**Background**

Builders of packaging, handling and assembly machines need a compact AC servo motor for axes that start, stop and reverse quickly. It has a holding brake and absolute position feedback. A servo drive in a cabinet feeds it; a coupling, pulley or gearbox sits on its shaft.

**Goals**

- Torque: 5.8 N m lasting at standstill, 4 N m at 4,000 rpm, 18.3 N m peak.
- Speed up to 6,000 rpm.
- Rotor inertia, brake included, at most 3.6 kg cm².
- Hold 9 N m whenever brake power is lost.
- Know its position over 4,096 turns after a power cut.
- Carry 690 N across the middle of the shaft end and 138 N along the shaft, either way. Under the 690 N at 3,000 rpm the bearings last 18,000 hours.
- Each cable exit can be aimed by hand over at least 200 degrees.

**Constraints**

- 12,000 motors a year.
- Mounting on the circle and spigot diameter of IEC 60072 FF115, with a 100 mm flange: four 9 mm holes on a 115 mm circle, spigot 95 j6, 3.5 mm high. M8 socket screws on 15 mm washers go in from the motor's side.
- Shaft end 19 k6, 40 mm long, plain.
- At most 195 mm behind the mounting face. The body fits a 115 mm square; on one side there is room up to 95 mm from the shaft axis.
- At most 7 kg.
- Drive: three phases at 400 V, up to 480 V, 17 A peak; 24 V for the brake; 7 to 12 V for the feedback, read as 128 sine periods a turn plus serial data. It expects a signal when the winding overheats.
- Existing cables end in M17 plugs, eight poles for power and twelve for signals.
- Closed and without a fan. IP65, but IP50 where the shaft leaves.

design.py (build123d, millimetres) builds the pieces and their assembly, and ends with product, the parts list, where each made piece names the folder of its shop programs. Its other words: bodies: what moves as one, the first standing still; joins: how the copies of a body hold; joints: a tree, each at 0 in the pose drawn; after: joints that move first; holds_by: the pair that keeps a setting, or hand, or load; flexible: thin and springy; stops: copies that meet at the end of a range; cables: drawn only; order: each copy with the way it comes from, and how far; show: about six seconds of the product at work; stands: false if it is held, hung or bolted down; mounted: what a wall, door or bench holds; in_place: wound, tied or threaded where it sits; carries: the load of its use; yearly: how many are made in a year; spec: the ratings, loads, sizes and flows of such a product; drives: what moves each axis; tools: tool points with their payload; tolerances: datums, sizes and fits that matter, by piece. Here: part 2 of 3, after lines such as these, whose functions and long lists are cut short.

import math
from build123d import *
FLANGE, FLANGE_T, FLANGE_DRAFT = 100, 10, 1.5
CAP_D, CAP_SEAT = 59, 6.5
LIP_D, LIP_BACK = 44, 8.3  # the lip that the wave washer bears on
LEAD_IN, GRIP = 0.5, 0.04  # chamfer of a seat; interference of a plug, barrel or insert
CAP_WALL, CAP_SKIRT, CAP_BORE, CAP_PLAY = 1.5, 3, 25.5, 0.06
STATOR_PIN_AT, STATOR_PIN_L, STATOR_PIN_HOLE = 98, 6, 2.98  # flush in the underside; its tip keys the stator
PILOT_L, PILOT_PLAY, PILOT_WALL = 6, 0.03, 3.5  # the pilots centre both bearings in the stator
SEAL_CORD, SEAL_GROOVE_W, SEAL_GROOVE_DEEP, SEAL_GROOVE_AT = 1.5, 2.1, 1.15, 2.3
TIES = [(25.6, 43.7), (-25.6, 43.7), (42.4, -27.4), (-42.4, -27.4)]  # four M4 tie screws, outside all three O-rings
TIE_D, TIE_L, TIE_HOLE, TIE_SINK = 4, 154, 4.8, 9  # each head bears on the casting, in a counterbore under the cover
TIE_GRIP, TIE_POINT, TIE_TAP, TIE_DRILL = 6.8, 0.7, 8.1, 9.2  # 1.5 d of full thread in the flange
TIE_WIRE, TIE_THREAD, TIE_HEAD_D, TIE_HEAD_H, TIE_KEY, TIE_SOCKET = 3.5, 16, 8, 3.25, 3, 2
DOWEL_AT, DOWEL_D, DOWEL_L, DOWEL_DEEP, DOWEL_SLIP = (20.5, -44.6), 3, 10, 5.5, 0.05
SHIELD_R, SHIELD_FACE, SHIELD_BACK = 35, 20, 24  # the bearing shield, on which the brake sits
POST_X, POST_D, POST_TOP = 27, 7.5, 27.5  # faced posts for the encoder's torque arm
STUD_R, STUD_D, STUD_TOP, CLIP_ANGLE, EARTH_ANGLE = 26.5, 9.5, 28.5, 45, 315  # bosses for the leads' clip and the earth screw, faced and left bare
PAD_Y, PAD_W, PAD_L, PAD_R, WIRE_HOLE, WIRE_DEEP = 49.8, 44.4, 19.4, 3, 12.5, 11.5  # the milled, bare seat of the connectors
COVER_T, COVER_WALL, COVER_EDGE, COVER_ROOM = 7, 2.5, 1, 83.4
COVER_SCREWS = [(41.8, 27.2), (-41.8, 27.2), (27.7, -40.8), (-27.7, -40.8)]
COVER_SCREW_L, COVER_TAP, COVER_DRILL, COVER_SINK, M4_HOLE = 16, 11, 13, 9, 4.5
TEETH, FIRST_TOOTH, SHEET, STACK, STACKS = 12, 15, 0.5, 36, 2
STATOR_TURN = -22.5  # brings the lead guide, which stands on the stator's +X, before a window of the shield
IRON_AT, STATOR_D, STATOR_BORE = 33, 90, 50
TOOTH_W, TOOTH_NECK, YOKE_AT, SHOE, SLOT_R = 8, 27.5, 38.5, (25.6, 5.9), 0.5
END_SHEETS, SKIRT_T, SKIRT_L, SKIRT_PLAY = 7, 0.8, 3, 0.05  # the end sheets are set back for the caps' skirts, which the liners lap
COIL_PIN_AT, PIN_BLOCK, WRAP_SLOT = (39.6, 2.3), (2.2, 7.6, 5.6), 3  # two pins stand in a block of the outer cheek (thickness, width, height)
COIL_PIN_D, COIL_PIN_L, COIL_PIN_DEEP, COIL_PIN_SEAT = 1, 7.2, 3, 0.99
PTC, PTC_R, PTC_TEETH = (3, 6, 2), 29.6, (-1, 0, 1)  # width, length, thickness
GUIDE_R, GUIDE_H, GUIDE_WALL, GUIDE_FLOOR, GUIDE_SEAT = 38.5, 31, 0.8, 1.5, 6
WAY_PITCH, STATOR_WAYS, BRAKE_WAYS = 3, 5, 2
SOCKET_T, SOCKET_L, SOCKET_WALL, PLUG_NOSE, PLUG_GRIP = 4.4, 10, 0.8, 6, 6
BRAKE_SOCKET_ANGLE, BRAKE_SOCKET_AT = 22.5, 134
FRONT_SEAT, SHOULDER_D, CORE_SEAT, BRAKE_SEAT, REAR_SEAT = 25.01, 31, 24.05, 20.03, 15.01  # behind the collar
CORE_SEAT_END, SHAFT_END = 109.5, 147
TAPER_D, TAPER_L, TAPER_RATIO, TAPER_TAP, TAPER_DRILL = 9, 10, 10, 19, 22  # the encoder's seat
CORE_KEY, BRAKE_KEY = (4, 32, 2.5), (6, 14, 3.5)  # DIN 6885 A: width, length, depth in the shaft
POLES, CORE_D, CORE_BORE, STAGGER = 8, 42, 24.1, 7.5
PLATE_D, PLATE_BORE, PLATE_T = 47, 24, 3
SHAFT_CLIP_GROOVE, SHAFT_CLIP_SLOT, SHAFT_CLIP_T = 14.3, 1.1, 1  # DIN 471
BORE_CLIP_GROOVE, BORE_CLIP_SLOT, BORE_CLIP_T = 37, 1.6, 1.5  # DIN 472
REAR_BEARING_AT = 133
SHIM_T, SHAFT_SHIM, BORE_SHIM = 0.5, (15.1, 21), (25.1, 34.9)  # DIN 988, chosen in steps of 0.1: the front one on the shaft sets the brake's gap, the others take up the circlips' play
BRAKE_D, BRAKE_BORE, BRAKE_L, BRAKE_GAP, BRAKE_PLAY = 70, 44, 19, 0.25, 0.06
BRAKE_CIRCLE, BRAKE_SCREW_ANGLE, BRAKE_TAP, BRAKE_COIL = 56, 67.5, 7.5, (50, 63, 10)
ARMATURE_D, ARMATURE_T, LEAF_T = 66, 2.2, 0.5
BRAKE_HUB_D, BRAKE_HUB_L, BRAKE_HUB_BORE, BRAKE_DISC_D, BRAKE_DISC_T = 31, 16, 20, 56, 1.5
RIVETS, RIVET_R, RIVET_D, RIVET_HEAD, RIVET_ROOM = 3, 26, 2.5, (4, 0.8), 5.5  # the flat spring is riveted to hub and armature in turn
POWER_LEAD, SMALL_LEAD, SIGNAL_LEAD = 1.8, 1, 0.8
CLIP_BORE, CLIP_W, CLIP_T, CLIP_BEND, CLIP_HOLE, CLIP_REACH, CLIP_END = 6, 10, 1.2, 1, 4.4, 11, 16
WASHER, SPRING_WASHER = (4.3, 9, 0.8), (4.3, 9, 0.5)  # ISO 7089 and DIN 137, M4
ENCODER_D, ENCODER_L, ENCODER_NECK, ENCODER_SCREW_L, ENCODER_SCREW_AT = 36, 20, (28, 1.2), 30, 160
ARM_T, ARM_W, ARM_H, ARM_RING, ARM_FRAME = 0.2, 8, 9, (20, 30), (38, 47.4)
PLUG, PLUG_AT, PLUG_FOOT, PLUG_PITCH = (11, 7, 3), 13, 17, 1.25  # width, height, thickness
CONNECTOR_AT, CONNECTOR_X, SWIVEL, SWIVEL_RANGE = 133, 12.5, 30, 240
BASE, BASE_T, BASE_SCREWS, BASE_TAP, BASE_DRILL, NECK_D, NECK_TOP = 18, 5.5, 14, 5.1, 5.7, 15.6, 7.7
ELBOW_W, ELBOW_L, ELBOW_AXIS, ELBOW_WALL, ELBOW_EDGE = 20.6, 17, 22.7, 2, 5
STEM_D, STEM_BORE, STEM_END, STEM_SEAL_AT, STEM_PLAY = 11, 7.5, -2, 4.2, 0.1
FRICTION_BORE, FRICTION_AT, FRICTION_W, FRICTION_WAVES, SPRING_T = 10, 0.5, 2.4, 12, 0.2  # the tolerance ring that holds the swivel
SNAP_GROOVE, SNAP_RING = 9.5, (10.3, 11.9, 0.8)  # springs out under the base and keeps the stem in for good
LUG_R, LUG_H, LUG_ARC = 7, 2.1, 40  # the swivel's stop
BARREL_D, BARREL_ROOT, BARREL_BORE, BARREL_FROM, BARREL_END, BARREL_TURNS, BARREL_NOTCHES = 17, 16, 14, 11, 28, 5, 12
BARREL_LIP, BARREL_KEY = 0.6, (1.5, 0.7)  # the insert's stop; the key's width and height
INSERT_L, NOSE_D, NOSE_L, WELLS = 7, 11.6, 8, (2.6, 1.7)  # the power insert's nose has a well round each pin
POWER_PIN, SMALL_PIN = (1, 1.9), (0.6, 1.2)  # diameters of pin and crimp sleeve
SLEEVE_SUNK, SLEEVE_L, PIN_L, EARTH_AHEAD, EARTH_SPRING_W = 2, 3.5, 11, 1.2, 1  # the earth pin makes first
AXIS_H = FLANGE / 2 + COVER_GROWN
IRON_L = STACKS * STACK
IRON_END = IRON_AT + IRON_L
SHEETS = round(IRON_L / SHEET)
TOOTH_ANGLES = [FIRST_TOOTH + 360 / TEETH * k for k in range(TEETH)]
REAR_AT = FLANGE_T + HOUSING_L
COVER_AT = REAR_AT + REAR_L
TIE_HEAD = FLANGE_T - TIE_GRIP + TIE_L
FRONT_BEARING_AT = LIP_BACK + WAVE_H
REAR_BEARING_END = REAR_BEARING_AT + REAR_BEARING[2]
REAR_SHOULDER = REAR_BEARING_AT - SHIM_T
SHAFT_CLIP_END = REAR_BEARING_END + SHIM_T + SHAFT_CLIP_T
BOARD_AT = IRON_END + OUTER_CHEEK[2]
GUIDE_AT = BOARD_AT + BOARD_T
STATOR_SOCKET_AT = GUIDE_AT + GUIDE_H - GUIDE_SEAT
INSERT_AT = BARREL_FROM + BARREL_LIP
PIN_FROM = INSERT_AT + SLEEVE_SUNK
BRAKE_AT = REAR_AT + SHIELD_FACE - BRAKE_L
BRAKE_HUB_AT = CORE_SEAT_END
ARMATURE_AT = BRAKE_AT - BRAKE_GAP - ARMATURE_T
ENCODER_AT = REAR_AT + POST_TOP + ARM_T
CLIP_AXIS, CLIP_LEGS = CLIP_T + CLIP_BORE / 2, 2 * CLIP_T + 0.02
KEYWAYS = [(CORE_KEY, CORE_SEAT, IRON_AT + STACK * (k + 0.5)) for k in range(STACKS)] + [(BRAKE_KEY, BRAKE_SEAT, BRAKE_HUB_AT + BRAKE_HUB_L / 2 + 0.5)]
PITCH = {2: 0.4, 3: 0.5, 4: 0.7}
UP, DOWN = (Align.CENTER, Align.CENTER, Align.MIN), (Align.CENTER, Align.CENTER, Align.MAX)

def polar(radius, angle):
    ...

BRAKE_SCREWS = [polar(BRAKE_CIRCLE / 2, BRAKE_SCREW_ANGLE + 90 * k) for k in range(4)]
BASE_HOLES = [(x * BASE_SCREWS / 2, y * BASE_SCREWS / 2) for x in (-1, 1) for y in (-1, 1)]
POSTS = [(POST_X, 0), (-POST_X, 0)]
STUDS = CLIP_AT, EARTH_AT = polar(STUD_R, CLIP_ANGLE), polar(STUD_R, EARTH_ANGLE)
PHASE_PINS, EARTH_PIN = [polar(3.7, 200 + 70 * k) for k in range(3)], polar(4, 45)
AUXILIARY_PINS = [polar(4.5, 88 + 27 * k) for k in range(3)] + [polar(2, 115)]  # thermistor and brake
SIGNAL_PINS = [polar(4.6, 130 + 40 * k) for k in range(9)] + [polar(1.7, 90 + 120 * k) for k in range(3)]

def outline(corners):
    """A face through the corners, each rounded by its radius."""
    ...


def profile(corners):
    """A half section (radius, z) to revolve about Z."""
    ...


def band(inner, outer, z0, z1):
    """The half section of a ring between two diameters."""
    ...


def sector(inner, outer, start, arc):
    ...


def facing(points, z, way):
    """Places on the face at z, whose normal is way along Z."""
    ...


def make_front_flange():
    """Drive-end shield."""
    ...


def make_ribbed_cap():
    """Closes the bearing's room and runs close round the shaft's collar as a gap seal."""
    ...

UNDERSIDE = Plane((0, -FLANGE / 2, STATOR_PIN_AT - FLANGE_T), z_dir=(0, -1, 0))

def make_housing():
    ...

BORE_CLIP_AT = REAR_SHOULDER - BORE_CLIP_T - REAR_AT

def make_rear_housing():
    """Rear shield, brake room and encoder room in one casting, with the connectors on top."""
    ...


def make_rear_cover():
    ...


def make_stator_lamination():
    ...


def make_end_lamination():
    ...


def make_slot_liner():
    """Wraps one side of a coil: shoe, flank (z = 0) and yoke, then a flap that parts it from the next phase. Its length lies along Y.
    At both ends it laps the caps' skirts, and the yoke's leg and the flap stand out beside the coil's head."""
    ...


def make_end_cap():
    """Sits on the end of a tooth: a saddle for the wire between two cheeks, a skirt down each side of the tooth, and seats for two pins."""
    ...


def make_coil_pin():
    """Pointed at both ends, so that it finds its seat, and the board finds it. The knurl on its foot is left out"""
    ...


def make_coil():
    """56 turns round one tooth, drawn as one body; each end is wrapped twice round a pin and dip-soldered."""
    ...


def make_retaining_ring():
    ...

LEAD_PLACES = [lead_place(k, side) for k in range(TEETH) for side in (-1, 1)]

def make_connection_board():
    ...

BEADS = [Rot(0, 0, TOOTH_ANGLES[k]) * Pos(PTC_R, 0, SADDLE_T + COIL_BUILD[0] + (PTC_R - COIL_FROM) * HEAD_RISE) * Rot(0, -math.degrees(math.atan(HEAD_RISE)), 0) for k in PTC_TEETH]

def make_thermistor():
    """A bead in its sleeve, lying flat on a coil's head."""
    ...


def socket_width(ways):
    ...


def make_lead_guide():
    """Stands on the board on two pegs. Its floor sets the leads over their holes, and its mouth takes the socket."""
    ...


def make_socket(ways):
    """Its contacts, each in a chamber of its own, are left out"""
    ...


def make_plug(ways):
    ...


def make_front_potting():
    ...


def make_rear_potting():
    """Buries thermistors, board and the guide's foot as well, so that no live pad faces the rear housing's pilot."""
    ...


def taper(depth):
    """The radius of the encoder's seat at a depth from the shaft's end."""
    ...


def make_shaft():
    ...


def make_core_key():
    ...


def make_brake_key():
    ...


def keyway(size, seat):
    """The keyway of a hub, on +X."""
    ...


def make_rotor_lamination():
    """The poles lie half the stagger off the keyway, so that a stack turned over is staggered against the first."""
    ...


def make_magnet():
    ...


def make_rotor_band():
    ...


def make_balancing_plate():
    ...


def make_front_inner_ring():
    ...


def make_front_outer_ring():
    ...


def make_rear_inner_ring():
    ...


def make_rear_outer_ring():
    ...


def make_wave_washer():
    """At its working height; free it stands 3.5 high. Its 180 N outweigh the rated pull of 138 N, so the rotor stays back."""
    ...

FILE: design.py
def make_shaft_circlip():
    inner, back, lug, gap = SHAFT_CLIP_GROOVE / 2, 2.2, 3.6, 3.3
    with BuildPart() as clip:
        with BuildSketch():
            with Locations((0, 0.2 * back)):
                Circle(inner + 0.8 * back)
            Rectangle(3 * gap, inner + lug, align=(Align.CENTER, Align.MAX))
            Circle(inner + lug, mode=Mode.INTERSECT)
            Circle(inner, mode=Mode.SUBTRACT)
            Rectangle(gap, 2 * inner, align=(Align.CENTER, Align.MAX), mode=Mode.SUBTRACT)
            with Locations(*[polar(inner + lug / 2, 270 + side * 21) for side in (-1, 1)]):
                Circle(0.85, mode=Mode.SUBTRACT)
        extrude(amount=SHAFT_CLIP_T)
    return clip.part


def make_bore_circlip():
    outer, back, lug, gap = BORE_CLIP_GROOVE / 2, 3.4, 5.4, 6.8
    with BuildPart() as clip:
        with BuildSketch():
            Circle(outer)
            with Locations((0, -0.2 * back)):
                Circle(outer - 0.8 * back, mode=Mode.SUBTRACT)
            add(sector(outer - lug, outer - 1, 240, 60))
            Rectangle(gap, 2 * outer, align=(Align.CENTER, Align.MAX), mode=Mode.SUBTRACT)
            with Locations(*[polar(outer - lug / 2 - 0.3, 270 + side * 21) for side in (-1, 1)]):
                Circle(1.25, mode=Mode.SUBTRACT)
        extrude(amount=BORE_CLIP_T)
    return clip.part


def make_o_ring(bore, cord):
    with BuildPart() as ring:
        Torus((bore + cord) / 2, cord / 2)
    return ring.part


def make_flat_ring(bore, outside, thickness):
    with BuildPart() as ring:
        revolve(band(bore, outside, 0, thickness), Axis.Z)
    return ring.part


def make_dowel(length=DOWEL_L):
    with BuildPart() as dowel:
        Cylinder(DOWEL_D / 2, length, align=UP)
        chamfer(dowel.edges().filter_by(GeomType.CIRCLE), 0.3)
    return dowel.part


# ---------------------------------------------------------------- brake

def make_brake_field():
    """Pole rings and permanent magnet; the coil cancels their pull to release the armature."""
    with BuildPart() as field:
        revolve(band(BRAKE_BORE, BRAKE_D, 0, BRAKE_L), Axis.Z)
        chamfer(field.edges().filter_by(GeomType.CIRCLE).group_by(Axis.Z)[-1], LEAD_IN)
        revolve(band(*BRAKE_COIL[:2], 0, BRAKE_COIL[2]), Axis.Z, mode=Mode.SUBTRACT)
        with Locations(*facing(BRAKE_SCREWS, BRAKE_L, 1)):
            Cylinder(2, BRAKE_TAP, align=DOWN, mode=Mode.SUBTRACT)
    return field.part


def make_brake_coil():
    with BuildPart() as coil:
        revolve(band(*BRAKE_COIL[:2], 0.5, BRAKE_COIL[2]), Axis.Z)
    return coil.part


def make_brake_socket():
    """Stands on the field's rim, in a window of the shield."""
    with BuildPart() as socket:
        with Locations((GUIDE_R, 0)):
            add(make_socket(BRAKE_WAYS))
            Box(GUIDE_R - BRAKE_D / 2 + 1, socket_width(BRAKE_WAYS), SOCKET_L - PLUG_NOSE, align=(Align.MAX, Align.CENTER, Align.MIN))
        Hole(BRAKE_D / 2)
    return socket.part


def rivet():
    with BuildPart() as stud:
        Cylinder(RIVET_D / 2, LEAF_T, align=UP)
        revolve(band(0, RIVET_HEAD[0], LEAF_T, LEAF_T + RIVET_HEAD[1]), Axis.Z)
    return stud.part


HUB_RIVETS, ARMATURE_RIVETS = ([polar(RIVET_R, 360 / RIVETS * (k + half)) for k in range(RIVETS)] for half in (0, 0.5))


def make_brake_hub():
    back = ARMATURE_AT - LEAF_T - BRAKE_HUB_AT
    with BuildPart() as hub:
        revolve(band(BRAKE_HUB_BORE, BRAKE_HUB_D, 0, BRAKE_HUB_L), Axis.Z)
        chamfer(hub.edges().filter_by(GeomType.CIRCLE), LEAD_IN)
        revolve(band(BRAKE_HUB_D, BRAKE_DISC_D, back - BRAKE_DISC_T, back), Axis.Z)
        extrude(keyway(BRAKE_KEY, BRAKE_SEAT), BRAKE_HUB_L, dir=(0, 0, 1), mode=Mode.SUBTRACT)
        with Locations(*ARMATURE_RIVETS):
            Hole(RIVET_ROOM / 2)
        with Locations(*facing(HUB_RIVETS, back, 1)):
            add(rivet())
    return hub.part


def make_brake_spring():
    """The flat spring that carries the armature's torque and lifts it off the poles."""
    with BuildPart() as spring:
        revolve(band(BRAKE_BORE, ARMATURE_D - 6, 0, LEAF_T), Axis.Z)
        with Locations(*HUB_RIVETS, *ARMATURE_RIVETS):
            Hole(RIVET_D / 2)
    return spring.part


def make_brake_armature():
    with BuildPart() as armature:
        revolve(band(BRAKE_BORE, ARMATURE_D, 0, ARMATURE_T), Axis.Z)
        with Locations(*HUB_RIVETS):
            Hole(RIVET_ROOM / 2)
        with Locations(*facing(ARMATURE_RIVETS, 0, -1)):
            add(rivet())
    return armature.part


# ---------------------------------------------------------------- encoder

def make_encoder_case():
    neck, step = ENCODER_NECK
    with BuildPart() as case:
        revolve(profile([(TAPER_D / 2 + 0.05, 0), (neck / 2, 0), (neck / 2, step), (ENCODER_D / 2, step), (ENCODER_D / 2, ENCODER_L, 1.5), (TAPER_D / 2 + 0.05, ENCODER_L)]), Axis.Z)
        with Locations((0, PLUG_FOOT - 2, PLUG_AT)):  # socket, with a slot for the plug's key
            Box(PLUG[0] + 2, PLUG[1], PLUG[2] + 3, align=(Align.CENTER, Align.MIN, Align.CENTER))
        with Locations((0, PLUG_FOOT, PLUG_AT)):
            add(plug_body(-GRIP), mode=Mode.SUBTRACT)
    return case.part


def make_encoder_shaft():
    """From the motor shaft's end: a 1:10 taper, drilled through for the central screw."""
    seat, end = ENCODER_SCREW_AT - SHAFT_END, ENCODER_AT + ENCODER_L - SHAFT_END - 1
    with BuildPart() as shaft:
        revolve(profile([(1.7, -TAPER_L), (taper(TAPER_L), -TAPER_L), (taper(0), 0), (taper(0), end), (3, end), (3, seat), (1.7, seat)]), Axis.Z)
    return shaft.part


def make_torque_arm():
    """Two folded leaves rise from the encoder to a frame and give along Y; two more fall from the frame to the feet and give along X.
    Each pair takes about 40 N a millimetre of run-out, and carries the torque edgewise."""
    inner, outer = (size / 2 for size in ARM_FRAME)
    with BuildPart() as arm:
        with BuildSketch():
            Circle(ARM_RING[1] / 2)
            Rectangle(ARM_W, 2 * inner)
            Circle(ARM_RING[0] / 2, mode=Mode.SUBTRACT)
            with PolarLocations(outer, 2):
                Rectangle(POST_X + ARM_W / 2 - outer, ARM_W, align=(Align.MIN, Align.CENTER))
            with Locations(*POSTS):
                Circle(1.7, mode=Mode.SUBTRACT)
        extrude(amount=ARM_T)
        for radius, angle in ((inner + ARM_T / 2, 90), (outer - ARM_T / 2, 0)):
            with PolarLocations(radius, 2, angle):
                Box(ARM_T, ARM_W, ARM_H, align=UP)
        with BuildSketch(Plane.XY.offset(ARM_H)):
            RegularPolygon(outer, 8, major_radius=False, rotation=22.5)
            RegularPolygon(inner, 8, major_radius=False, rotation=22.5, mode=Mode.SUBTRACT)
        extrude(amount=-ARM_T)
    return arm.part


def plug_body(grown):
    with BuildPart() as plug:
        Box(PLUG[0] + grown, PLUG[1], PLUG[2] + grown, align=(Align.CENTER, Align.MIN, Align.CENTER))
        with Locations((PLUG[0] / 4, 0, PLUG[2] / 2)):
            Box(1, PLUG[1], 1.4, align=(Align.CENTER, Align.MIN, Align.CENTER))
    return plug.part


def make_encoder_plug():
    return plug_body(0)


# ---------------------------------------------------------------- connectors

BASE_SEAL, STEM_SEAL = (14.5, 1), (9.5, 1)


def make_connector_base():
    """The elbow's lug runs in an arc in the neck, about +X."""
    arc, bore, track = SWIVEL_RANGE + LUG_ARC, (STEM_D + STEM_PLAY) / 2, NECK_TOP - LUG_H - 0.1
    with BuildPart() as base:
        with BuildSketch():
            RectangleRounded(BASE, BASE, 1.2)
        extrude(amount=BASE_T)
        fillet(base.edges().group_by(Axis.Z)[-1], 0.4)
        Cylinder(NECK_D / 2, NECK_TOP, align=UP)
        revolve(profile([(0, 0), (bore, 0), (bore, track - 0.5), (bore + 0.3, track), (bore + 0.3, NECK_TOP - 0.5), (bore + 0.6, NECK_TOP), (0, NECK_TOP)]), Axis.Z, mode=Mode.SUBTRACT)
        with Locations(*BASE_HOLES):
            Hole(1.1)
        revolve(band(BASE_SEAL[0] - 0.4, BASE_SEAL[0] + 2.4, 0, 0.8), Axis.Z, mode=Mode.SUBTRACT)
        extrude(Plane.XY.offset(NECK_TOP) * sector(1, LUG_R + 0.1, -arc / 2, arc), NECK_TOP - track, dir=(0, 0, -1), mode=Mode.SUBTRACT)
    return base.part


def elbow_body(inset, end):
    """An upright and a level round of one width that meet in a mitre; the barrel's end looks along +Y."""
    r, foot = ELBOW_W / 2 - inset, NECK_TOP + inset
    with BuildPart() as body:
        with BuildSketch(Plane.XY.offset(foot)):
            Circle(r)
            Rectangle(2 * r, end, align=(Align.CENTER, Align.MIN))
        extrude(amount=ELBOW_AXIS + ELBOW_W)
        with BuildSketch(Plane.XZ):
            with Locations((0, ELBOW_AXIS)):
                Circle(r)
                Rectangle(2 * r, ELBOW_AXIS, align=(Align.CENTER, Align.MAX))
        extrude(amount=ELBOW_W, both=True, mode=Mode.INTERSECT)
    return body.part


ALONG_BARREL = Plane((0, 0, ELBOW_AXIS), x_dir=(-1, 0, 0), z_dir=(0, 1, 0))


def make_elbow():
    with BuildPart() as elbow:
        add(elbow_body(0, ELBOW_L))
        fillet(elbow.edges().filter_by(Axis.X).group_by(Axis.Z)[0].sort_by(Axis.Y)[-1], ELBOW_EDGE)
        revolve(profile([(0, STEM_END), (STEM_D / 2 - 0.4, STEM_END), (STEM_D / 2, STEM_END + 0.4), (STEM_D / 2, NECK_TOP), (0, NECK_TOP)]), Axis.Z)
        extrude(Plane.XY.offset(NECK_TOP) * sector(STEM_D / 2 - 1, LUG_R, 90 - LUG_ARC / 2, LUG_ARC), LUG_H, dir=(0, 0, -1))
        add(elbow_body(ELBOW_WALL, BARREL_FROM), mode=Mode.SUBTRACT)
        revolve(band(0, STEM_BORE, STEM_END, NECK_TOP + ELBOW_WALL), Axis.Z, mode=Mode.SUBTRACT)
        for end, radius in ((0, 0.8), (-1, 1.8)):  # the leads bend over both ends of the bore
            fillet(elbow.edges().filter_by(GeomType.CIRCLE).filter_by(lambda edge: abs(edge.radius - STEM_BORE / 2) < 0.01).sort_by(Axis.Z)[end], radius)
        with BuildSketch(ALONG_BARREL.offset(BARREL_FROM)):
            Circle((BARREL_ROOT - GRIP) / 2)
        extrude(amount=ELBOW_L, mode=Mode.SUBTRACT)
        for floor, low, high in ((STEM_SEAL[0], STEM_SEAL_AT - 0.7, STEM_SEAL_AT + 0.7), (FRICTION_BORE, FRICTION_AT, FRICTION_AT + FRICTION_W), (SNAP_GROOVE, -SNAP_RING[2], 0.05)):
            revolve(band(floor, STEM_D + 1, low, high), Axis.Z, mode=Mode.SUBTRACT)
    return elbow.part


def make_friction_ring():
    """A slit, corrugated strip, its crests drawn 0.1 into the base: it slips at about 2 N m, and earths the elbow through the base."""
    r, crest, pitch = FRICTION_BORE / 2, (STEM_D + STEM_PLAY) / 2 + 0.1, 360 / FRICTION_WAVES
    wave = [(radius, pitch * (k + share)) for k in range(FRICTION_WAVES - 1) for radius, share in ((r, 0), (r, 0.25), (crest - SPRING_T, 0.55), (crest - SPRING_T, 0.7))]
    wave += [(r, 360 - pitch), (r, 360 - 0.75 * pitch)]
    with BuildPart() as ring:
        extrude(outline([polar(*at) for at in wave] + [polar(radius + SPRING_T, angle) for radius, angle in wave[::-1]]), FRICTION_W, dir=(0, 0, 1))
    return ring.part


def make_snap_ring():
    inner, outer, thickness = SNAP_RING
    with BuildPart() as ring:
        extrude(sector(inner / 2, outer / 2, 20, 320), thickness, dir=(0, 0, 1))
    return ring.part


def make_barrel():
    """The threaded nose. The insert slides in from the front along the key, which also lets the plug in one way only, and stops on the lip."""
    root, crest, bore, length = BARREL_ROOT / 2, BARREL_D / 2, BARREL_BORE / 2, BARREL_END - BARREL_FROM
    first, lip = length - BARREL_TURNS - 2, bore - BARREL_LIP
    ridges = [corner for k in range(BARREL_TURNS) for corner in ((root, first + k), (crest, first + k + 0.4), (crest, first + k + 0.6))]
    with BuildPart() as barrel:
        revolve(profile([(lip, 0), (root, 0), *ridges, (root, first + BARREL_TURNS), (root, length - 0.4), (root - 0.4, length),
                         (bore + 0.3, length), (bore, length - 0.5), (bore, BARREL_LIP), (lip, BARREL_LIP)]), Axis.Z)
        with Locations((0, bore - BARREL_KEY[1], BARREL_LIP)):
            Box(BARREL_KEY[0], BARREL_KEY[1] + 0.5, length - BARREL_LIP - 1, align=(Align.CENTER, Align.MIN, Align.MIN))
        with Locations((0, 0, length)), PolarLocations(root, BARREL_NOTCHES):  # for the plug's detent
            Box(0.6, 0.7, 1.7, align=DOWN, mode=Mode.SUBTRACT)
    return barrel.part


EARTH_SIDE = Rot(0, 0, math.degrees(math.atan2(EARTH_PIN[1], EARTH_PIN[0])))


def insert(contacts):
    """Each crimp sleeve lies sunk in a chamber of its own."""
    with BuildPart() as disc:
        Cylinder((BARREL_BORE + GRIP) / 2, INSERT_L, align=UP)
        with Locations((0, BARREL_BORE / 2)):
            Box(BARREL_KEY[0] + 0.1, 2 * BARREL_KEY[1] + 0.2, INSERT_L, align=UP, mode=Mode.SUBTRACT)
        for places, (pin, sleeve) in contacts:
            with Locations(*facing(places, 0, -1)):
                CounterBoreHole((pin - GRIP) / 2, sleeve / 2 + 0.1, SLEEVE_SUNK + SLEEVE_L)
    return disc.part


def make_power_insert():
    """Chambers and wells make the way from a phase to any other contact 5.5 long or more, at either end."""
    contacts = [([*PHASE_PINS, EARTH_PIN], POWER_PIN), (AUXILIARY_PINS, SMALL_PIN)]
    with BuildPart() as block:
        add(insert(contacts))
        with BuildSketch(Plane.XY.offset(INSERT_L)):
            Circle(NOSE_D / 2)
            for (places, _), well in zip(contacts, WELLS):
                with Locations(*places):
                    Circle(well / 2, mode=Mode.SUBTRACT)
        extrude(amount=NOSE_L)
        with Locations(Pos(*EARTH_PIN) * EARTH_SIDE):  # slot of the earth spring
            Box(BARREL_BORE / 2, EARTH_SPRING_W + 0.2, SLEEVE_SUNK + SLEEVE_L, align=(Align.MIN, Align.CENTER, Align.MIN), mode=Mode.SUBTRACT)
    return block.part


def make_signal_insert():
    return insert([(SIGNAL_PINS, SMALL_PIN)])


def make_contact(size, length):
    """A pin with its crimp sleeve."""
    pin, sleeve = size
    with BuildPart() as contact:
        revolve(profile([(0, 0), (sleeve / 2, 0), (sleeve / 2, SLEEVE_L), (pin / 2, SLEEVE_L), (pin / 2, length, pin / 3), (0, length)]), Axis.Z)
    return contact.part


def make_earth_spring():
    """A hairpin on the earth contact's sleeve, its free leg drawn 0.2 into the barrel, which it earths."""
    t, inner, outer = SPRING_T, POWER_PIN[1] / 2, BARREL_BORE / 2 - math.hypot(*EARTH_PIN) + 0.2
    with BuildPart() as spring:
        extrude(profile([(inner, SLEEVE_L), (inner, 0, 0.5), (outer - 0.7, 0, 0.5), (outer, SLEEVE_L - 0.5), (outer - t, SLEEVE_L - 0.5),
                         (outer - 0.7 - 0.8 * t, t, 0.3), (inner + t, t, 0.3), (inner + t, SLEEVE_L)]), EARTH_SPRING_W / 2, both=True)
    return spring.part


def make_cable_clip():
    """Drawn closed: the leads run along Y, the screw stands on +X."""
    loop, bend = (CLIP_BORE + CLIP_T) / 2, CLIP_BEND + CLIP_T / 2  # to the middle of the band
    upper = CLIP_LEGS - CLIP_T / 2
    fall = math.degrees(math.asin((CLIP_AXIS - upper - bend) / (loop + bend)))
    knee = polar(loop + bend, fall)[0]
    with BuildPart() as clip:
        with BuildLine(Plane.XZ) as path:
            Line((CLIP_END, CLIP_T / 2), (0, CLIP_T / 2))
            CenterArc((0, CLIP_AXIS), loop, -90, -270 - fall)
            CenterArc((knee, upper + bend), bend, 180 - fall, 90 + fall)
            Line((knee, upper), (CLIP_END, upper))
        with BuildSketch(Plane((CLIP_END, 0, CLIP_T / 2), x_dir=(0, 1, 0), z_dir=(-1, 0, 0))):
            Rectangle(CLIP_W, CLIP_T)
        sweep(path=path.line)
        with Locations((CLIP_REACH, 0)):
            Hole(CLIP_HOLE / 2)
        fillet(clip.edges().filter_by(Axis.Z).group_by(Axis.X)[-1], 0.4 * CLIP_W)
    return clip.part


TERMINAL_T, TERMINAL_REACH, TERMINAL_BARREL = 0.75, 11, 3.3


def make_earth_terminal():
    with BuildPart() as terminal:
        with BuildSketch():
            Circle(4)
            Rectangle(7, 2.8, align=(Align.MIN, Align.CENTER))
            Circle(2.15, mode=Mode.SUBTRACT)
        extrude(amount=TERMINAL_T)
        with BuildSketch(Plane.YZ.offset(TERMINAL_REACH)):
            with Locations((0, TERMINAL_BARREL / 2)):
                Circle(TERMINAL_BARREL / 2)
                Circle(TERMINAL_BARREL / 2 - TERMINAL_T + 0.02, mode=Mode.SUBTRACT)
        extrude(amount=-4.8)
    return terminal.part


# ---------------------------------------------------------------- screws

def shank(d, length):
    return [(0, -length), (0.38 * d, -length), (d / 2, 0.12 * d - length)]


def make_cap_screw(d, length):
    """ISO 4762"""
    head, key = {3: (5.5, 2.5), 4: (7, 3)}[d]
    with BuildPart() as screw:
        revolve(profile([*shank(d, length), (d / 2, 0), (head / 2, 0), (head / 2, 0.9 * d), (0.45 * head, d), (0, d)]), Axis.Z)
        with BuildSketch(Plane.XY.offset(d)):
            RegularPolygon(key / 2, 6, major_radius=False)
        extrude(amount=-0.55 * d, mode=Mode.SUBTRACT)
    return screw.part


def make_tie_screw():
    """Longer than stock screws, and held to +-0.3 in length: a wide socket head on a shank of the rolled thread's blank size."""
    crest, wire, start = TIE_D / 2, TIE_WIRE / 2, TIE_THREAD - TIE_L
    with BuildPart() as screw:
        revolve(profile([(0, -TIE_L), (crest - 0.7 * TIE_POINT, -TIE_L), (crest, TIE_POINT - TIE_L), (crest, start), (wire, start), (wire, 0), (TIE_HEAD_D / 2, 0), (TIE_HEAD_D / 2, TIE_HEAD_H, 0.5), (0, TIE_HEAD_H)]), Axis.Z)
        with BuildSketch(Plane.XY.offset(TIE_HEAD_H)):
            RegularPolygon(TIE_KEY / 2, 6, major_radius=False)
        extrude(amount=-TIE_SOCKET, mode=Mode.SUBTRACT)
    return screw.part


def make_pan_screw(d, length):
    """ISO 7045"""
    head, high = {2: (4, 1.6), 3: (5.6, 2.4), 4: (8, 3.1)}[d]
    with BuildPart() as screw:
        revolve(profile([*shank(d, length), (d / 2, 0), (head / 2, 0), (head / 2, high, 0.55 * high), (0, high)]), Axis.Z)
        with BuildSketch(Plane.XY.offset(high)):
            Rectangle(0.55 * head, 0.12 * head)
            Rectangle(0.12 * head, 0.55 * head)
        extrude(amount=-0.6 * high, mode=Mode.SUBTRACT)
    return screw.part


def make_cover_screw():
    """ISO 10642 M4"""
    with BuildPart() as screw:
        revolve(profile([*shank(4, COVER_SCREW_L), (2, -2.48), (4.48, 0), (0, 0)]), Axis.Z)
        with BuildSketch():
            RegularPolygon(1.25, 6, major_radius=False)
        extrude(amount=-1.8, mode=Mode.SUBTRACT)
    return screw.part


# ---------------------------------------------------------------- places

MOTOR = Location(Plane((0, 0, AXIS_H), x_dir=(-1, 0, 0), z_dir=(0, 1, 0)))
OVER = Rot(180, 0, 0)
SEATS = [Pos(side * CONNECTOR_X, CONNECTOR_AT, AXIS_H + PAD_Y) for side in (-1, 1)]  # power, signal
ELBOWS = [seat * Rot(0, 0, SWIVEL) for seat in SEATS]
BARRELS = [elbow * Location(ALONG_BARREL) for elbow in ELBOWS]
SEAL_AT = SEAL_GROOVE_AT + SEAL_GROOVE_W / 2
STUD_AT, EARTH_TURN = REAR_AT + STUD_TOP, 35


def station(z, angle=0, at=(0, 0)):
    return MOTOR * Pos(*at, z) * Rot(0, 0, angle)


def stator(z, angle=0, at=(0, 0)):
    return station(z, STATOR_TURN) * Pos(*at) * Rot(0, 0, angle)


def key_place(size, seat, middle):
    return MOTOR * Location(Plane((seat / 2 - size[2], 0, middle), x_dir=(0, 0, 1), z_dir=(1, 0, 0)))


if __name__ == "__main__":
    stator_sheet, rotor_sheet, end_cap, liner, coil = make_stator_lamination(), make_rotor_lamination(), make_end_cap(), make_slot_liner(), make_coil()
    magnet, plate, retainer, core_key, dowel = make_magnet(), make_balancing_plate(), make_retaining_ring(), make_core_key(), make_dowel()
    end_sheet, coil_pin, thermistor, shaft_shim = make_end_lamination(), make_coil_pin(), make_thermistor(), make_flat_ring(*SHAFT_SHIM, SHIM_T)
    base, elbow, barrel, friction_ring, snap_ring = make_connector_base(), make_elbow(), make_barrel(), make_friction_ring(), make_snap_ring()
    base_seal, stem_seal, power_pin, small_pin = make_o_ring(*BASE_SEAL), make_o_ring(*STEM_SEAL), make_contact(POWER_PIN, PIN_L), make_contact(SMALL_PIN, PIN_L)
    tie_screw, brake_screw, cover_screw, base_screw, arm_screw = make_tie_screw(), make_cap_screw(4, 10), make_cover_screw(), make_pan_screw(2, 10), make_pan_screw(3, 6)
    iron_middle, on_flank = IRON_AT + IRON_L / 2, Pos(TOOTH_NECK, TOOTH_W / 2) * Rot(-90, 0, 0)
    stacks = [station(IRON_AT), station(IRON_END) * OVER]
    assembly = Compound(children=[
        station(0) * make_front_flange(),  # Front flange-1
        station(CAP_SEAT - CAP_SKIRT) * make_ribbed_cap(),  # Ribbed cap-1
        station(FLANGE_T) * make_housing(),  # Housing-1
        station(REAR_AT) * make_rear_housing(),  # Rear housing-1
        station(COVER_AT) * make_rear_cover(),  # Rear cover-1
        station(FLANGE_T + SEAL_AT) * make_o_ring(85, SEAL_CORD),  # Front O-ring-1
        station(REAR_AT - SEAL_AT) * make_o_ring(88, SEAL_CORD),  # Rear O-ring-1
        station(COVER_AT - SEAL_AT) * make_o_ring(86, SEAL_CORD),  # Cover O-ring-1

        *[station(z - DOWEL_L / 2, at=DOWEL_AT) * dowel for z in (FLANGE_T, REAR_AT)],  # Dowel
        station(FLANGE_T) * Location(UNDERSIDE) * OVER * make_dowel(STATOR_PIN_L),  # Stator pin-1
        *[station(TIE_HEAD, at=at) * tie_screw for at in TIES],  # Tie screw
        *[station(COVER_AT + COVER_T - 0.02, at=at) * cover_screw for at in COVER_SCREWS],  # Cover screw
        *[stator(IRON_AT + SHEET * k, angle) * stator_sheet for angle in TOOTH_ANGLES for k in range(END_SHEETS, SHEETS - END_SHEETS)],  # Stator lamination
        *[stator(z + SHEET * k, angle) * end_sheet for angle in TOOTH_ANGLES for z in (IRON_AT, IRON_END - END_SHEETS * SHEET) for k in range(END_SHEETS)],  # End lamination
        *[stator(iron_middle, angle) * side * on_flank * liner for angle in TOOTH_ANGLES for side in (Pos(), OVER)],  # Slot liner
        *[place * end_cap for angle in TOOTH_ANGLES for place in (stator(IRON_AT, angle) * OVER, stator(IRON_END, angle))],  # End cap
        *[stator(IRON_END + PIN_BLOCK[2] - COIL_PIN_DEEP, at=at) * coil_pin for at in LEAD_PLACES],  # Coil pin
        *[stator(iron_middle, angle) * coil for angle in TOOTH_ANGLES],  # Coil
        *[place * retainer for place in (stator(IRON_AT) * OVER, stator(IRON_END))],  # Retaining ring
        *[stator(IRON_END) * place * thermistor for place in BEADS],  # Thermistor
        stator(BOARD_AT) * make_connection_board(),  # Connection board-1
        stator(GUIDE_AT) * make_lead_guide(),  # Lead guide-1
        stator(STATOR_SOCKET_AT, at=(GUIDE_R, 0)) * make_socket(STATOR_WAYS),  # Stator socket-1
        stator(STATOR_SOCKET_AT + SOCKET_L, at=(GUIDE_R, 0)) * make_plug(STATOR_WAYS),  # Stator plug-1
        stator(IRON_AT) * OVER * make_front_potting(),  # Front potting-1
        stator(IRON_END) * make_rear_potting(),  # Rear potting-1
        station(0) * make_shaft(),  # Shaft-1
        *[key_place(*way) * core_key for way in KEYWAYS[:STACKS]],  # Core key
        *[station(z) * plate for z in (IRON_AT - PLATE_T, IRON_END)],  # Balancing plate
        *[stack * Pos(0, 0, SHEET * k) * rotor_sheet for stack in stacks for k in range(SHEETS // STACKS)],  # Rotor lamination
        *[stack * Pos(0, 0, STACK / 2) * Rot(0, 0, STAGGER / 2 + 360 / POLES * (k + 0.5)) * magnet for stack in stacks for k in range(POLES)],  # Magnet
        station(IRON_AT) * make_rotor_band(),  # Rotor band-1
        station(LIP_BACK) * make_wave_washer(),  # Wave washer-1
        station(FRONT_BEARING_AT) * make_front_inner_ring(),  # Front inner ring-1
        station(FRONT_BEARING_AT) * make_front_outer_ring(),  # Front outer ring-1
        station(REAR_BEARING_AT) * make_rear_inner_ring(),  # Rear inner ring-1
        station(REAR_BEARING_AT) * make_rear_outer_ring(),  # Rear outer ring-1
        station(REAR_SHOULDER) * make_flat_ring(*BORE_SHIM, SHIM_T),  # Bearing shim-1
        station(REAR_AT + BORE_CLIP_AT) * make_bore_circlip(),  # Bore circlip-1
        *[station(z) * shaft_shim for z in (REAR_SHOULDER, REAR_BEARING_END)],  # Brake shim
        station(SHAFT_CLIP_END - SHAFT_CLIP_T) * make_shaft_circlip(),  # Shaft circlip-1
        key_place(*KEYWAYS[-1]) * make_brake_key(),  # Brake key-1
        station(BRAKE_HUB_AT) * make_brake_hub(),  # Brake hub-1
        station(ARMATURE_AT - LEAF_T) * make_brake_spring(),  # Brake spring-1
        station(ARMATURE_AT) * make_brake_armature(),  # Brake armature-1
        station(BRAKE_AT) * make_brake_field(),  # Brake field-1
        station(BRAKE_AT) * make_brake_coil(),  # Brake coil-1
        station(BRAKE_SOCKET_AT, BRAKE_SOCKET_ANGLE) * make_brake_socket(),  # Brake socket-1
        station(BRAKE_SOCKET_AT + SOCKET_L, BRAKE_SOCKET_ANGLE) * Pos(GUIDE_R, 0) * make_plug(BRAKE_WAYS),  # Brake plug-1
        *[station(REAR_AT + SHIELD_BACK, at=at) * brake_screw for at in BRAKE_SCREWS],  # Brake screw
        station(ENCODER_AT) * make_encoder_case(),  # Encoder case-1
        station(SHAFT_END) * make_encoder_shaft(),  # Encoder shaft-1
        station(ENCODER_AT - ARM_T) * make_torque_arm(),  # Torque arm-1
        station(ENCODER_SCREW_AT) * make_cap_screw(3, ENCODER_SCREW_L),  # Encoder screw-1
        *[station(ENCODER_AT, at=at) * arm_screw for at in POSTS],  # Arm screw
        station(ENCODER_AT + PLUG_AT, at=(0, PLUG_FOOT)) * make_encoder_plug(),  # Encoder plug-1
        station(STUD_AT, EARTH_TURN, EARTH_AT) * make_earth_terminal(),  # Earth terminal-1
        station(STUD_AT + TERMINAL_T, at=EARTH_AT) * make_flat_ring(*SPRING_WASHER),  # Earth washer-1
        station(STUD_AT + TERMINAL_T + SPRING_WASHER[2], at=EARTH_AT) * make_cap_screw(4, 8),  # Earth screw-1
        station(STUD_AT, CLIP_ANGLE + 180, polar(STUD_R + CLIP_REACH, CLIP_ANGLE)) * make_cable_clip(),  # Cable clip-1
        station(STUD_AT + CLIP_LEGS, at=CLIP_AT) * make_flat_ring(*WASHER),  # Clip washer-1
        station(STUD_AT + CLIP_LEGS + WASHER[2], at=CLIP_AT) * make_pan_screw(4, 10),  # Clip screw-1
        SEATS[0] * Rot(0, 0, 180) * base,  # Power base-1
        SEATS[1] * base,  # Signal base-1
        *[seat * Pos(0, 0, 0.4) * base_seal for seat in SEATS],  # Base O-ring
        *[seat * Pos(*at, BASE_T) * base_screw for seat in SEATS for at in BASE_HOLES],  # Base screw
        *[place * elbow for place in ELBOWS],  # Elbow
        *[place * Pos(0, 0, STEM_SEAL_AT) * stem_seal for place in ELBOWS],  # Swivel O-ring
        *[place * Pos(0, 0, FRICTION_AT) * friction_ring for place in ELBOWS],  # Friction ring
        *[place * Pos(0, 0, -SNAP_RING[2]) * snap_ring for place in ELBOWS],  # Snap ring
        *[place * Pos(0, 0, BARREL_FROM) * barrel for place in BARRELS],  # Barrel
        BARRELS[0] * Pos(0, 0, INSERT_AT) * make_power_insert(),  # Power insert-1
        BARRELS[1] * Pos(0, 0, INSERT_AT) * make_signal_insert(),  # Signal insert-1
        *[BARRELS[0] * Pos(*at, PIN_FROM) * power_pin for at in PHASE_PINS],  # Power contact
        BARRELS[0] * Pos(*EARTH_PIN, PIN_FROM) * make_contact(POWER_PIN, PIN_L + EARTH_AHEAD),  # Earth contact-1
        BARRELS[0] * Pos(*EARTH_PIN, PIN_FROM) * EARTH_SIDE * make_earth_spring(),  # Earth spring-1
        *[place * Pos(*at, PIN_FROM) * small_pin for place, pins in zip(BARRELS, (AUXILIARY_PINS, SIGNAL_PINS)) for at in pins],  # Small contact
    ])


# ---------------------------------------------------------------- product

def copies(name, count, first=1):
    return [f"{name}-{k}" for k in range(first, first + count)]


def spot(place, *at):
    return [round(v, 3) for v in (place * Pos(*at)).position]


def way(place, *along):
    return [round(b - a, 3) for a, b in zip(spot(place, 0, 0, 0), spot(place, *along))]


def put(names, direction, travel):
    return {"put": [names] if isinstance(names, str) else names, "from": direction, "travel": travel}


def thread(d, start, end):
    return {"male": False, "d": d, "pitch": PITCH[d], "from": start, "to": end}


REAR, FRONT, ABOVE, BELOW = [0, 1, 0], [0, -1, 0], [0, 0, 1], [0, 0, -1]
FULL_SHEETS = SHEETS - 2 * END_SHEETS
TOOTH_SHEETS = [[*copies("End lamination", END_SHEETS, 1 + END_SHEETS * 2 * k), *copies("Stator lamination", FULL_SHEETS, 1 + FULL_SHEETS * k),
                 *copies("End lamination", END_SHEETS, 1 + END_SHEETS * (2 * k + 1))] for k in range(TEETH)]
CORE_SHEETS = [copies("Rotor lamination", SHEETS // STACKS, 1 + SHEETS // STACKS * k) for k in range(STACKS)]
MAGNETS = [copies("Magnet", POLES, 1 + POLES * k) for k in range(STACKS)]
SHELLS = [[f"{name}-{k}" for name in ("Elbow", "Barrel", "Friction ring", "Snap ring")] for k in (1, 2)]
INSERTS = ["Power insert-1", "Signal insert-1"]
CONTACTS = [[*copies("Power contact", len(PHASE_PINS)), "Earth contact-1", *copies("Small contact", len(AUXILIARY_PINS))], copies("Small contact", len(SIGNAL_PINS), 1 + len(AUXILIARY_PINS))]
ARMATURE_SET = ["Brake hub-1", "Brake spring-1", "Brake armature-1"]
PILOT_LANDS = SEAL_GROOVE_AT / 2, PILOT_L - 2 * LEAD_IN  # on each side of the O-ring


def tooth_steps(k):
    place = stator(0, TOOTH_ANGLES[k])
    return {"group": f"tooth {k + 1}", "steps": [
        {"put": TOOTH_SHEETS[k][:1]}, *[put(sheet, REAR, 2) for sheet in TOOTH_SHEETS[k][1:]],
        put(f"End cap-{2 * k + 1}", FRONT, 10), put(f"End cap-{2 * k + 2}", REAR, 10), put(copies("Coil pin", 2, 2 * k + 1), REAR, 10),
        put(f"Slot liner-{2 * k + 1}", way(place, 0, 1, 0), 10), put(f"Slot liner-{2 * k + 2}", way(place, 0, -1, 0), 10),
        {"put": [f"Coil-{k + 1}"], "in_place": "wound"}]}  # the liners' flaps stand open for this, and are folded down after it


def receptacle_steps(k):
    """The contacts are crimped and clipped into the insert in the open. It then goes into the barrel from the front, leads first."""
    front, back = way(BARRELS[k], 0, 0, 1), way(BARRELS[k], 0, 0, -1)
    return [{"group": f"insert {k + 1}", "steps": [{"put": [INSERTS[k]]}, put(CONTACTS[k] + ["Earth spring-1"] * (k == 0), back, 20)]},
            {"group": f"elbow {k + 1}", "steps": [{"put": SHELLS[k]}, put(f"Swivel O-ring-{k + 1}", BELOW, 10), put(f"@insert {k + 1}", front, 25)]}]


def magnet_steps(k):
    place = station(0) * (OVER if k else Pos())
    return [put(name, way(place, *polar(1, STAGGER / 2 + 360 / POLES * (n + 0.5)), 0), 10) for n, name in enumerate(MAGNETS[k])]


def lead(d, colour, *through):
    return {"d": d, "finish": f"{colour} plastic", "through": list(through)}


def via(place, at, along):
    return ["frame", spot(place, *at), way(place, *along)]


def from_contact(side, x, y):
    """Out of a contact's chamber and down through the swivel."""
    body = ("power elbow", "signal elbow")[side]
    return [*[[body, spot(BARRELS[side], x, y, z), way(BARRELS[side], 0, 0, -1)] for z in (PIN_FROM, BARREL_FROM)],
            *[[body, spot(ELBOWS[side], -x / 2, -y / 2, z), BELOW] for z in (NECK_TOP + 2, STEM_END)]]


def through_clip(pin, out, up):
    """From a power contact back through a window of the shield, and over a spoke through the clip; this length takes up the swivel's twist."""
    window, clip = station(REAR_AT + SHIELD_FACE - 1, WINDOW_ANGLE), station(STUD_AT + CLIP_AXIS, CLIP_ANGLE)
    return [*from_contact(0, *pin), via(window, (GUIDE_R + 0.4 + out, up, 0), BACKWARD), *[via(clip, (STUD_R + CLIP_REACH + out, side * CLIP_W / 2, up), CLOCKWISE) for side in (1, -1)]]


def way_at(k, ways):
    return GUIDE_R, WAY_PITCH * (k - (ways - 1) / 2)


def to_stator_plug(k):
    """In nested arcs, the farthest way's highest."""
    top = STATOR_SOCKET_AT + SOCKET_L + PLUG_GRIP
    return [via(station(top + 2.5 + 2 * (STATOR_WAYS - 1 - k)), (GUIDE_R, 0, 0), CLOCKWISE), via(stator(top), (*way_at(k, STATOR_WAYS), 0), FORWARD)]


def down_guide(k, foot, end):
    return [via(stator(0), (*at, z), FORWARD) for at, z in ((way_at(k, STATOR_WAYS), STATOR_SOCKET_AT), (foot, GUIDE_AT + GUIDE_FLOOR), (foot, end))]


def bead_end(k, side, way_round):
    return via(stator(IRON_END) * BEADS[k], (0, side * PTC[1] / 2, PTC[2] / 2), (0, way_round, 0))


def over_head(angle, way_round):
    """Between a coil's head and the board."""
    return via(stator(BOARD_AT - 0.6 * SMALL_LEAD, angle), (PTC_R + 6, 0, 0), (0, way_round, 0))


FORWARD, BACKWARD, CLOCKWISE, WINDOW_ANGLE = (0, 0, -1), (0, 0, 1), (0, -1, 0), 71
BUNDLE = [polar(2, angle) for angle in (110, 0, 55, 165)] + [polar(2.4, angle) for angle in (219, 300, 246, 273)]  # outward and backward of the clip's axis
HARNESS = [through_clip(pin, *at) for pin, at in zip([*PHASE_PINS, EARTH_PIN, *AUXILIARY_PINS], BUNDLE)]
PHASE_WAYS = 3, 2, 1  # of the stator plug, for U, V and W
PHASE_COLOURS, SIGNAL_COLOURS = ("brown", "black", "grey"), ("red", "blue", "white", "brown", "pink", "black", "grey", "purple")
RECEPTACLE = "angled M17 x 1 receptacle shell, IP67, with friction swivel 2 N m that snaps into its flange"
RECEPTACLE_BASE = "square flange 18 x 18 of a swivelling M17 receptacle"
EARTH_CONTACT = "crimp earth pin 1 mm for M17 power inserts, leading, with shell spring"
MOTOR_BEARING = "clearance C3, sealed, seals and grease for 150 C"
POTTING = "two-part epoxy potting resin, filled, class F"
BRAKE_FIELD = "permanent-magnet holding brake 9 N m, field 24 V 18 W, 70 x 19"
BRAKE_ARMATURE = "permanent-magnet holding brake 9 N m, armature with flat spring and hub, bore 20"
ENCODER = "optical multiturn absolute encoder 36 mm, 128 sine periods, 4096 turns, 7 to 12 V, taper shaft, with torque arm"

product = {
    "name": "AC servo motor, 100 mm flange, with holding brake",
    "yearly": 12000,
    "pieces": {
        "Front flange": {"folder": "front_flange", "material": "aluminium A380", "finish": "aluminium",
                         "threads": [thread(TIE_D, [*at, FLANGE_T], [*at, FLANGE_T - TIE_TAP]) for at in TIES]},
        "Ribbed cap": {"folder": "ribbed_cap", "material": "PA6-GF30", "finish": "black plastic"},
        "Housing": {"folder": "housing", "material": "aluminium 6063-T6", "finish": "#2a2a2c paint"},
        "Rear housing": {"folder": "rear_housing", "material": "aluminium A380", "finish": "#2a2a2c paint"},
        "Rear cover": {"folder": "rear_cover", "material": "aluminium A380", "finish": "#1166aa paint"},
        "Stator lamination": {"folder": "stator_lamination", "material": "electrical steel M400-50A", "finish": "steel"},
        "End lamination": {"folder": "end_lamination", "material": "electrical steel M400-50A", "finish": "steel"},
        "Slot liner": {"folder": "slot_liner", "material": "aramid paper", "finish": "#eee6c8 plastic"},
        "Lead guide": {"folder": "lead_guide", "material": "PPS-GF40", "finish": "#e6dfcd plastic"},
        "End cap": {"folder": "end_cap", "material": "PPS-GF40", "finish": "#e6dfcd plastic"},
        "Retaining ring": {"folder": "retaining_ring", "material": "PPS-GF40", "finish": "#e6dfcd plastic"},
        "Connection board": {"folder": "connection_board", "material": "FR4", "finish": "green"},
        "Shaft": {"folder": "shaft", "material": "steel C45", "finish": "steel"},
        "Rotor lamination": {"folder": "rotor_lamination", "material": "electrical steel M400-50A", "finish": "steel"},
        "Balancing plate": {"folder": "balancing_plate", "material": "aluminium 5052-H32", "finish": "aluminium"},
        "Tie screw": {"folder": "tie_screw", "material": "bolt steel 23MnB4", "finish": "zinc steel",
                      "threads": [{"male": True, "d": TIE_D, "pitch": PITCH[TIE_D], "from": [0, 0, TIE_THREAD - TIE_L], "to": [0, 0, -TIE_L]}]},
        "Coil": {"bought": "enamelled copper winding wire 0.75 mm, class H, 56 turns, 0.39 ohm", "material": "copper", "finish": "copper", "grams": 43.5},
        "Magnet": {"bought": "NdFeB arc magnet N45UH, R24 x R21 x 36 deg x 36, nickel plated", "material": "NdFeB", "finish": "nickel", "grams": 11.4},
        "Rotor band": {"bought": "glass banding tape 0.3 mm, epoxy prepreg", "material": "glass fibre", "finish": "#c9b46a plastic", "grams": 6},
        "Front potting": {"bought": POTTING, "material": "epoxy", "finish": "#9a5a22 plastic", "grams": 22},
        "Rear potting": {"bought": POTTING, "material": "epoxy", "finish": "#9a5a22 plastic", "grams": 36},
        "Thermistor": {"bought": "bead of a triple PTC winding thermistor DIN 44082, 150 C, sleeved", "material": "ceramic", "finish": "blue plastic", "grams": 0.1},
        "Coil pin": {"bought": "terminal pin 1 x 7.2, pointed, knurled foot, tinned", "material": "brass", "finish": "tin", "grams": 0.05},
        **{f"{name} {half}": {"bought": f"keyed, latching crimp {half}, {ways} ways, 3 mm pitch, 600 V 13 A (20 A short time), to 125 C", "material": "PA6-GF30 V0", "finish": "white plastic", "grams": round(0.25 * ways, 1)}
           for name, half, ways in (("Stator", "socket", STATOR_WAYS), ("Stator", "plug", STATOR_WAYS), ("Brake", "plug", BRAKE_WAYS))},
        "Front inner ring": {"bought": f"BEARING 6205, {MOTOR_BEARING}", "material": "bearing steel 100Cr6", "finish": "steel"},
        "Front outer ring": {"bought": f"BEARING 6205, {MOTOR_BEARING}", "material": "bearing steel 100Cr6", "finish": "steel"},
        "Rear inner ring": {"bought": f"BEARING 6202, {MOTOR_BEARING}", "material": "bearing steel 100Cr6", "finish": "steel"},
        "Rear outer ring": {"bought": f"BEARING 6202, {MOTOR_BEARING}", "material": "bearing steel 100Cr6", "finish": "steel"},
        "Wave washer": {"bought": "wave spring washer for bearing 6205, 51.5 x 42.5 x 0.5, 180 N", "material": "spring steel", "finish": "bright steel", "grams": 2.6, "flexible": True},
        "Bore circlip": {"bought": "bore circlip DIN 472 35 x 1.5, groove 37 x 1.6", "material": "spring steel", "finish": "blackened spring steel", "grams": 3.3, "flexible": True},
        "Shaft circlip": {"bought": "shaft circlip DIN 471 15 x 1, groove 14.3 x 1.1", "material": "spring steel", "finish": "blackened spring steel", "grams": 0.7, "flexible": True},
        "Core key": {"bought": "parallel key DIN6885 A 4 x 4 x 32, steel C45", "material": "steel C45", "finish": "steel", "grams": 3.9},
        "Brake key": {"bought": "parallel key DIN6885 A 6 x 6 x 14, steel C45", "material": "steel C45", "finish": "steel", "grams": 3.6},
        "Brake shim": {"bought": "shim ring 15 x 21 x 0.5, steel, DIN 988", "material": "steel", "finish": "steel", "grams": 0.7},
        "Bearing shim": {"bought": "shim ring 25 x 35 x 0.5, steel, DIN 988", "material": "steel", "finish": "steel", "grams": 1.8},
        "Brake field": {"bought": BRAKE_FIELD, "material": "steel", "finish": "zinc steel", "grams": 250,
                        "threads": [thread(4, [*at, BRAKE_L], [*at, BRAKE_L - BRAKE_TAP]) for at in BRAKE_SCREWS]},
        "Brake coil": {"bought": BRAKE_FIELD, "material": "copper", "finish": "copper", "grams": 75},
        "Brake socket": {"bought": BRAKE_FIELD, "material": "PA6-GF30 V0", "finish": "white plastic", "grams": 0.6},
        "Brake hub": {"bought": BRAKE_ARMATURE, "material": "steel", "finish": "blackened steel", "grams": 72},
        "Brake spring": {"bought": BRAKE_ARMATURE, "material": "spring steel", "finish": "bright steel", "grams": 5},
        "Brake armature": {"bought": BRAKE_ARMATURE, "material": "steel", "finish": "blackened steel", "grams": 32},
        "Encoder case": {"bought": ENCODER, "material": "aluminium", "finish": "#3a4a5c plastic", "grams": 58},
        "Encoder shaft": {"bought": ENCODER, "material": "stainless steel", "finish": "steel", "grams": 11},
        "Torque arm": {"bought": ENCODER, "material": "spring steel", "finish": "bright steel", "grams": 2.5},
        "Encoder plug": {"bought": "keyed crimp plug, 8 ways, 1.25 mm pitch", "material": "PA6", "finish": "white plastic", "grams": 0.3},
        "Earth terminal": {"bought": "crimp ring terminal M4, bare, 0.5-1.5 mm2", "material": "copper, tinned", "finish": "tin", "grams": 0.6},
        "Cable clip": {"bought": "P-clip 6 mm, 10 wide, M4, heat-stabilised nylon, to 125 C", "material": "PA6", "finish": "black plastic", "grams": 0.6, "flexible": True},
        **{f"{name} base": {"bought": RECEPTACLE_BASE, "material": "zinc", "finish": "#1c1c1e paint", "grams": 8} for name in ("Power", "Signal")},  # bore and underside are bare
        "Elbow": {"bought": RECEPTACLE, "material": "zinc", "finish": "#434345 paint", "grams": 42},
        "Barrel": {"bought": RECEPTACLE, "material": "brass", "finish": "nickel", "grams": 7},
        "Friction ring": {"bought": RECEPTACLE, "material": "stainless spring steel 301", "finish": "bright steel", "grams": 0.1, "flexible": True},
        "Snap ring": {"bought": RECEPTACLE, "material": "stainless spring steel 301", "finish": "bright steel", "grams": 0.2, "flexible": True},
        "Power insert": {"bought": "M17 power insert, 3 + earth + 4 pins, 630 V 14 A (20 A short time)", "material": "PA6-GF30 V0", "finish": "white plastic", "grams": 2.2},
        "Signal insert": {"bought": "M17 signal insert, 12 pins", "material": "PA6-GF30 V0", "finish": "#7a2410 plastic", "grams": 1.3},
        "Power contact": {"bought": "crimp pin 1 mm for M17 power inserts, 1 mm2", "material": "brass", "finish": "gold", "grams": 0.13},
        "Earth contact": {"bought": EARTH_CONTACT, "material": "brass", "finish": "gold", "grams": 0.14},
        "Earth spring": {"bought": EARTH_CONTACT, "material": "phosphor bronze", "finish": "nickel", "grams": 0.013, "flexible": True},
        "Small contact": {"bought": "crimp pin 0.6 mm for M17 inserts", "material": "brass", "finish": "gold", "grams": 0.05},
        "Front O-ring": {"bought": "ORING 85x1.5", "material": "rubber FKM"},
        "Rear O-ring": {"bought": "ORING 88x1.5", "material": "rubber FKM"},
        "Cover O-ring": {"bought": "ORING 86x1.5", "material": "rubber FKM"},
        "Base O-ring": {"bought": "ORING 14.5x1", "material": "rubber FKM"},
        "Swivel O-ring": {"bought": "ORING 9.5x1", "material": "rubber FKM"},
        "Earth washer": {"bought": "DIN137 M4"},
        "Clip washer": {"bought": "ISO7089 M4"},
        "Dowel": {"bought": "ISO2338 3x10"},
        "Stator pin": {"bought": "ISO2338 3x6"},
        # Screws are set with thread locker, all but the earth screw on its spring washer. Tie screws take 1.6 N m.
        "Cover screw": {"bought": f"ISO10642 M4x{COVER_SCREW_L}"},
        "Brake screw": {"bought": "ISO4762 M4x10"},
        "Earth screw": {"bought": "ISO4762 M4x8"},
        "Encoder screw": {"bought": f"ISO4762 M3x{ENCODER_SCREW_L}"},
        "Arm screw": {"bought": "ISO7045 M3x6"},
        "Base screw": {"bought": "ISO7045 M2x10", "finish": "blackened steel"},
        "Clip screw": {"bought": "ISO7045 M4x10"},
    },
    "bodies": {
        "frame": ["Front flange-1"],
        "rotor": ["Shaft-1", *copies("Core key", STACKS), *copies("Balancing plate", 2), *sum(CORE_SHEETS + MAGNETS, []), "Rotor band-1", "Front inner ring-1", "Rear inner ring-1",
                  "Shaft circlip-1", *copies("Brake shim", 2), "Brake key-1", *ARMATURE_SET, "Encoder shaft-1", "Encoder screw-1"],
        "power elbow": [*SHELLS[0], "Swivel O-ring-1", INSERTS[0], *CONTACTS[0], "Earth spring-1"],
        "signal elbow": [*SHELLS[1], "Swivel O-ring-2", INSERTS[1], *CONTACTS[1]],
    },
    "joins": [
        *[[a, b, "glue"] for stack in TOOTH_SHEETS + CORE_SHEETS for a, b in zip(stack, stack[1:])],  # the sheets carry a bonding varnish
        # A laser seam, 0.5 deep, runs down the groove on the back of each yoke joint, 5 from the liners; one place of each is listed
        *[[TOOTH_SHEETS[k - 1][SHEETS // 2], TOOTH_SHEETS[k][SHEETS // 2], "weld"] for k in range(TEETH)],
        # The ring is shrunk and bonded into the housing, then potted; only the potting is listed
        *[[resin, name, "glue"] for resin, end in (("Front potting-1", 0), ("Rear potting-1", -1))
          for name in ("Housing-1", f"Retaining ring-{1 - end}", *copies("Coil", TEETH), *[stack[end] for stack in TOOTH_SHEETS])],
        *[[f"End cap-{2 * k + 1 + end}", TOOTH_SHEETS[k][-end], "glue"] for k in range(TEETH) for end in (0, 1)],
        *[[f"Slot liner-{2 * k + 1 + side}", TOOTH_SHEETS[k][SHEETS // 2], "glue"] for k in range(TEETH) for side in (0, 1)],
        *[[f"Retaining ring-{1 + end}", stack[-end], "glue"] for stack in TOOTH_SHEETS for end in (0, 1)],
        *[[f"Coil-{k + 1}", f"End cap-{2 * k + 1 + end}", "tie"] for k in range(TEETH) for end in (0, 1)],
        *[[pin, other, how] for k in range(TEETH) for pin in copies("Coil pin", 2, 2 * k + 1)
          for other, how in ((f"End cap-{2 * k + 2}", "press"), (f"Coil-{k + 1}", "solder"), ("Connection board-1", "solder"))],
        *[[bead, f"Coil-{k % TEETH + 1}", "glue"] for bead, k in zip(copies("Thermistor", len(PTC_TEETH)), PTC_TEETH)],
        ["Rear potting-1", "Connection board-1", "glue"], ["Lead guide-1", "Connection board-1", "glue"], ["Stator socket-1", "Lead guide-1", "glue"],
        # Cores, magnets and band are bonded along their whole length; one or two places of each are listed
        *[[stack[k], "Shaft-1", "glue"] for stack in CORE_SHEETS for k in (0, -1)],
        *[[name, stack[len(stack) // 2], "glue"] for row, stack in zip(MAGNETS, CORE_SHEETS) for name in row],
        *[["Rotor band-1", row[0], "glue"] for row in MAGNETS],
        *[[name, stack[0], "glue"] for name, stack in zip(copies("Balancing plate", 2), CORE_SHEETS)],
        *[[name, "Shaft-1", "press"] for name in (*copies("Balancing plate", 2), "Front inner ring-1", "Rear inner ring-1", "Brake hub-1")],
        ["Ribbed cap-1", "Front flange-1", "snap"], ["Dowel-1", "Front flange-1", "press"], ["Dowel-2", "Rear housing-1", "press"], ["Stator pin-1", "Housing-1", "press"],
        ["Barrel-1", "Elbow-1", "press"], ["Barrel-2", "Elbow-2", "press"],
        # Plugs, inserts and contacts latch in their seats
        ["Encoder plug-1", "Encoder case-1", "press"], ["Stator plug-1", "Stator socket-1", "press"], ["Brake plug-1", "Brake socket-1", "press"],
        *[[name, f"Barrel-{k + 1}", "press"] for k, name in enumerate(INSERTS)], *[[contact, name, "press"] for name, row in zip(INSERTS, CONTACTS) for contact in row],
    ],
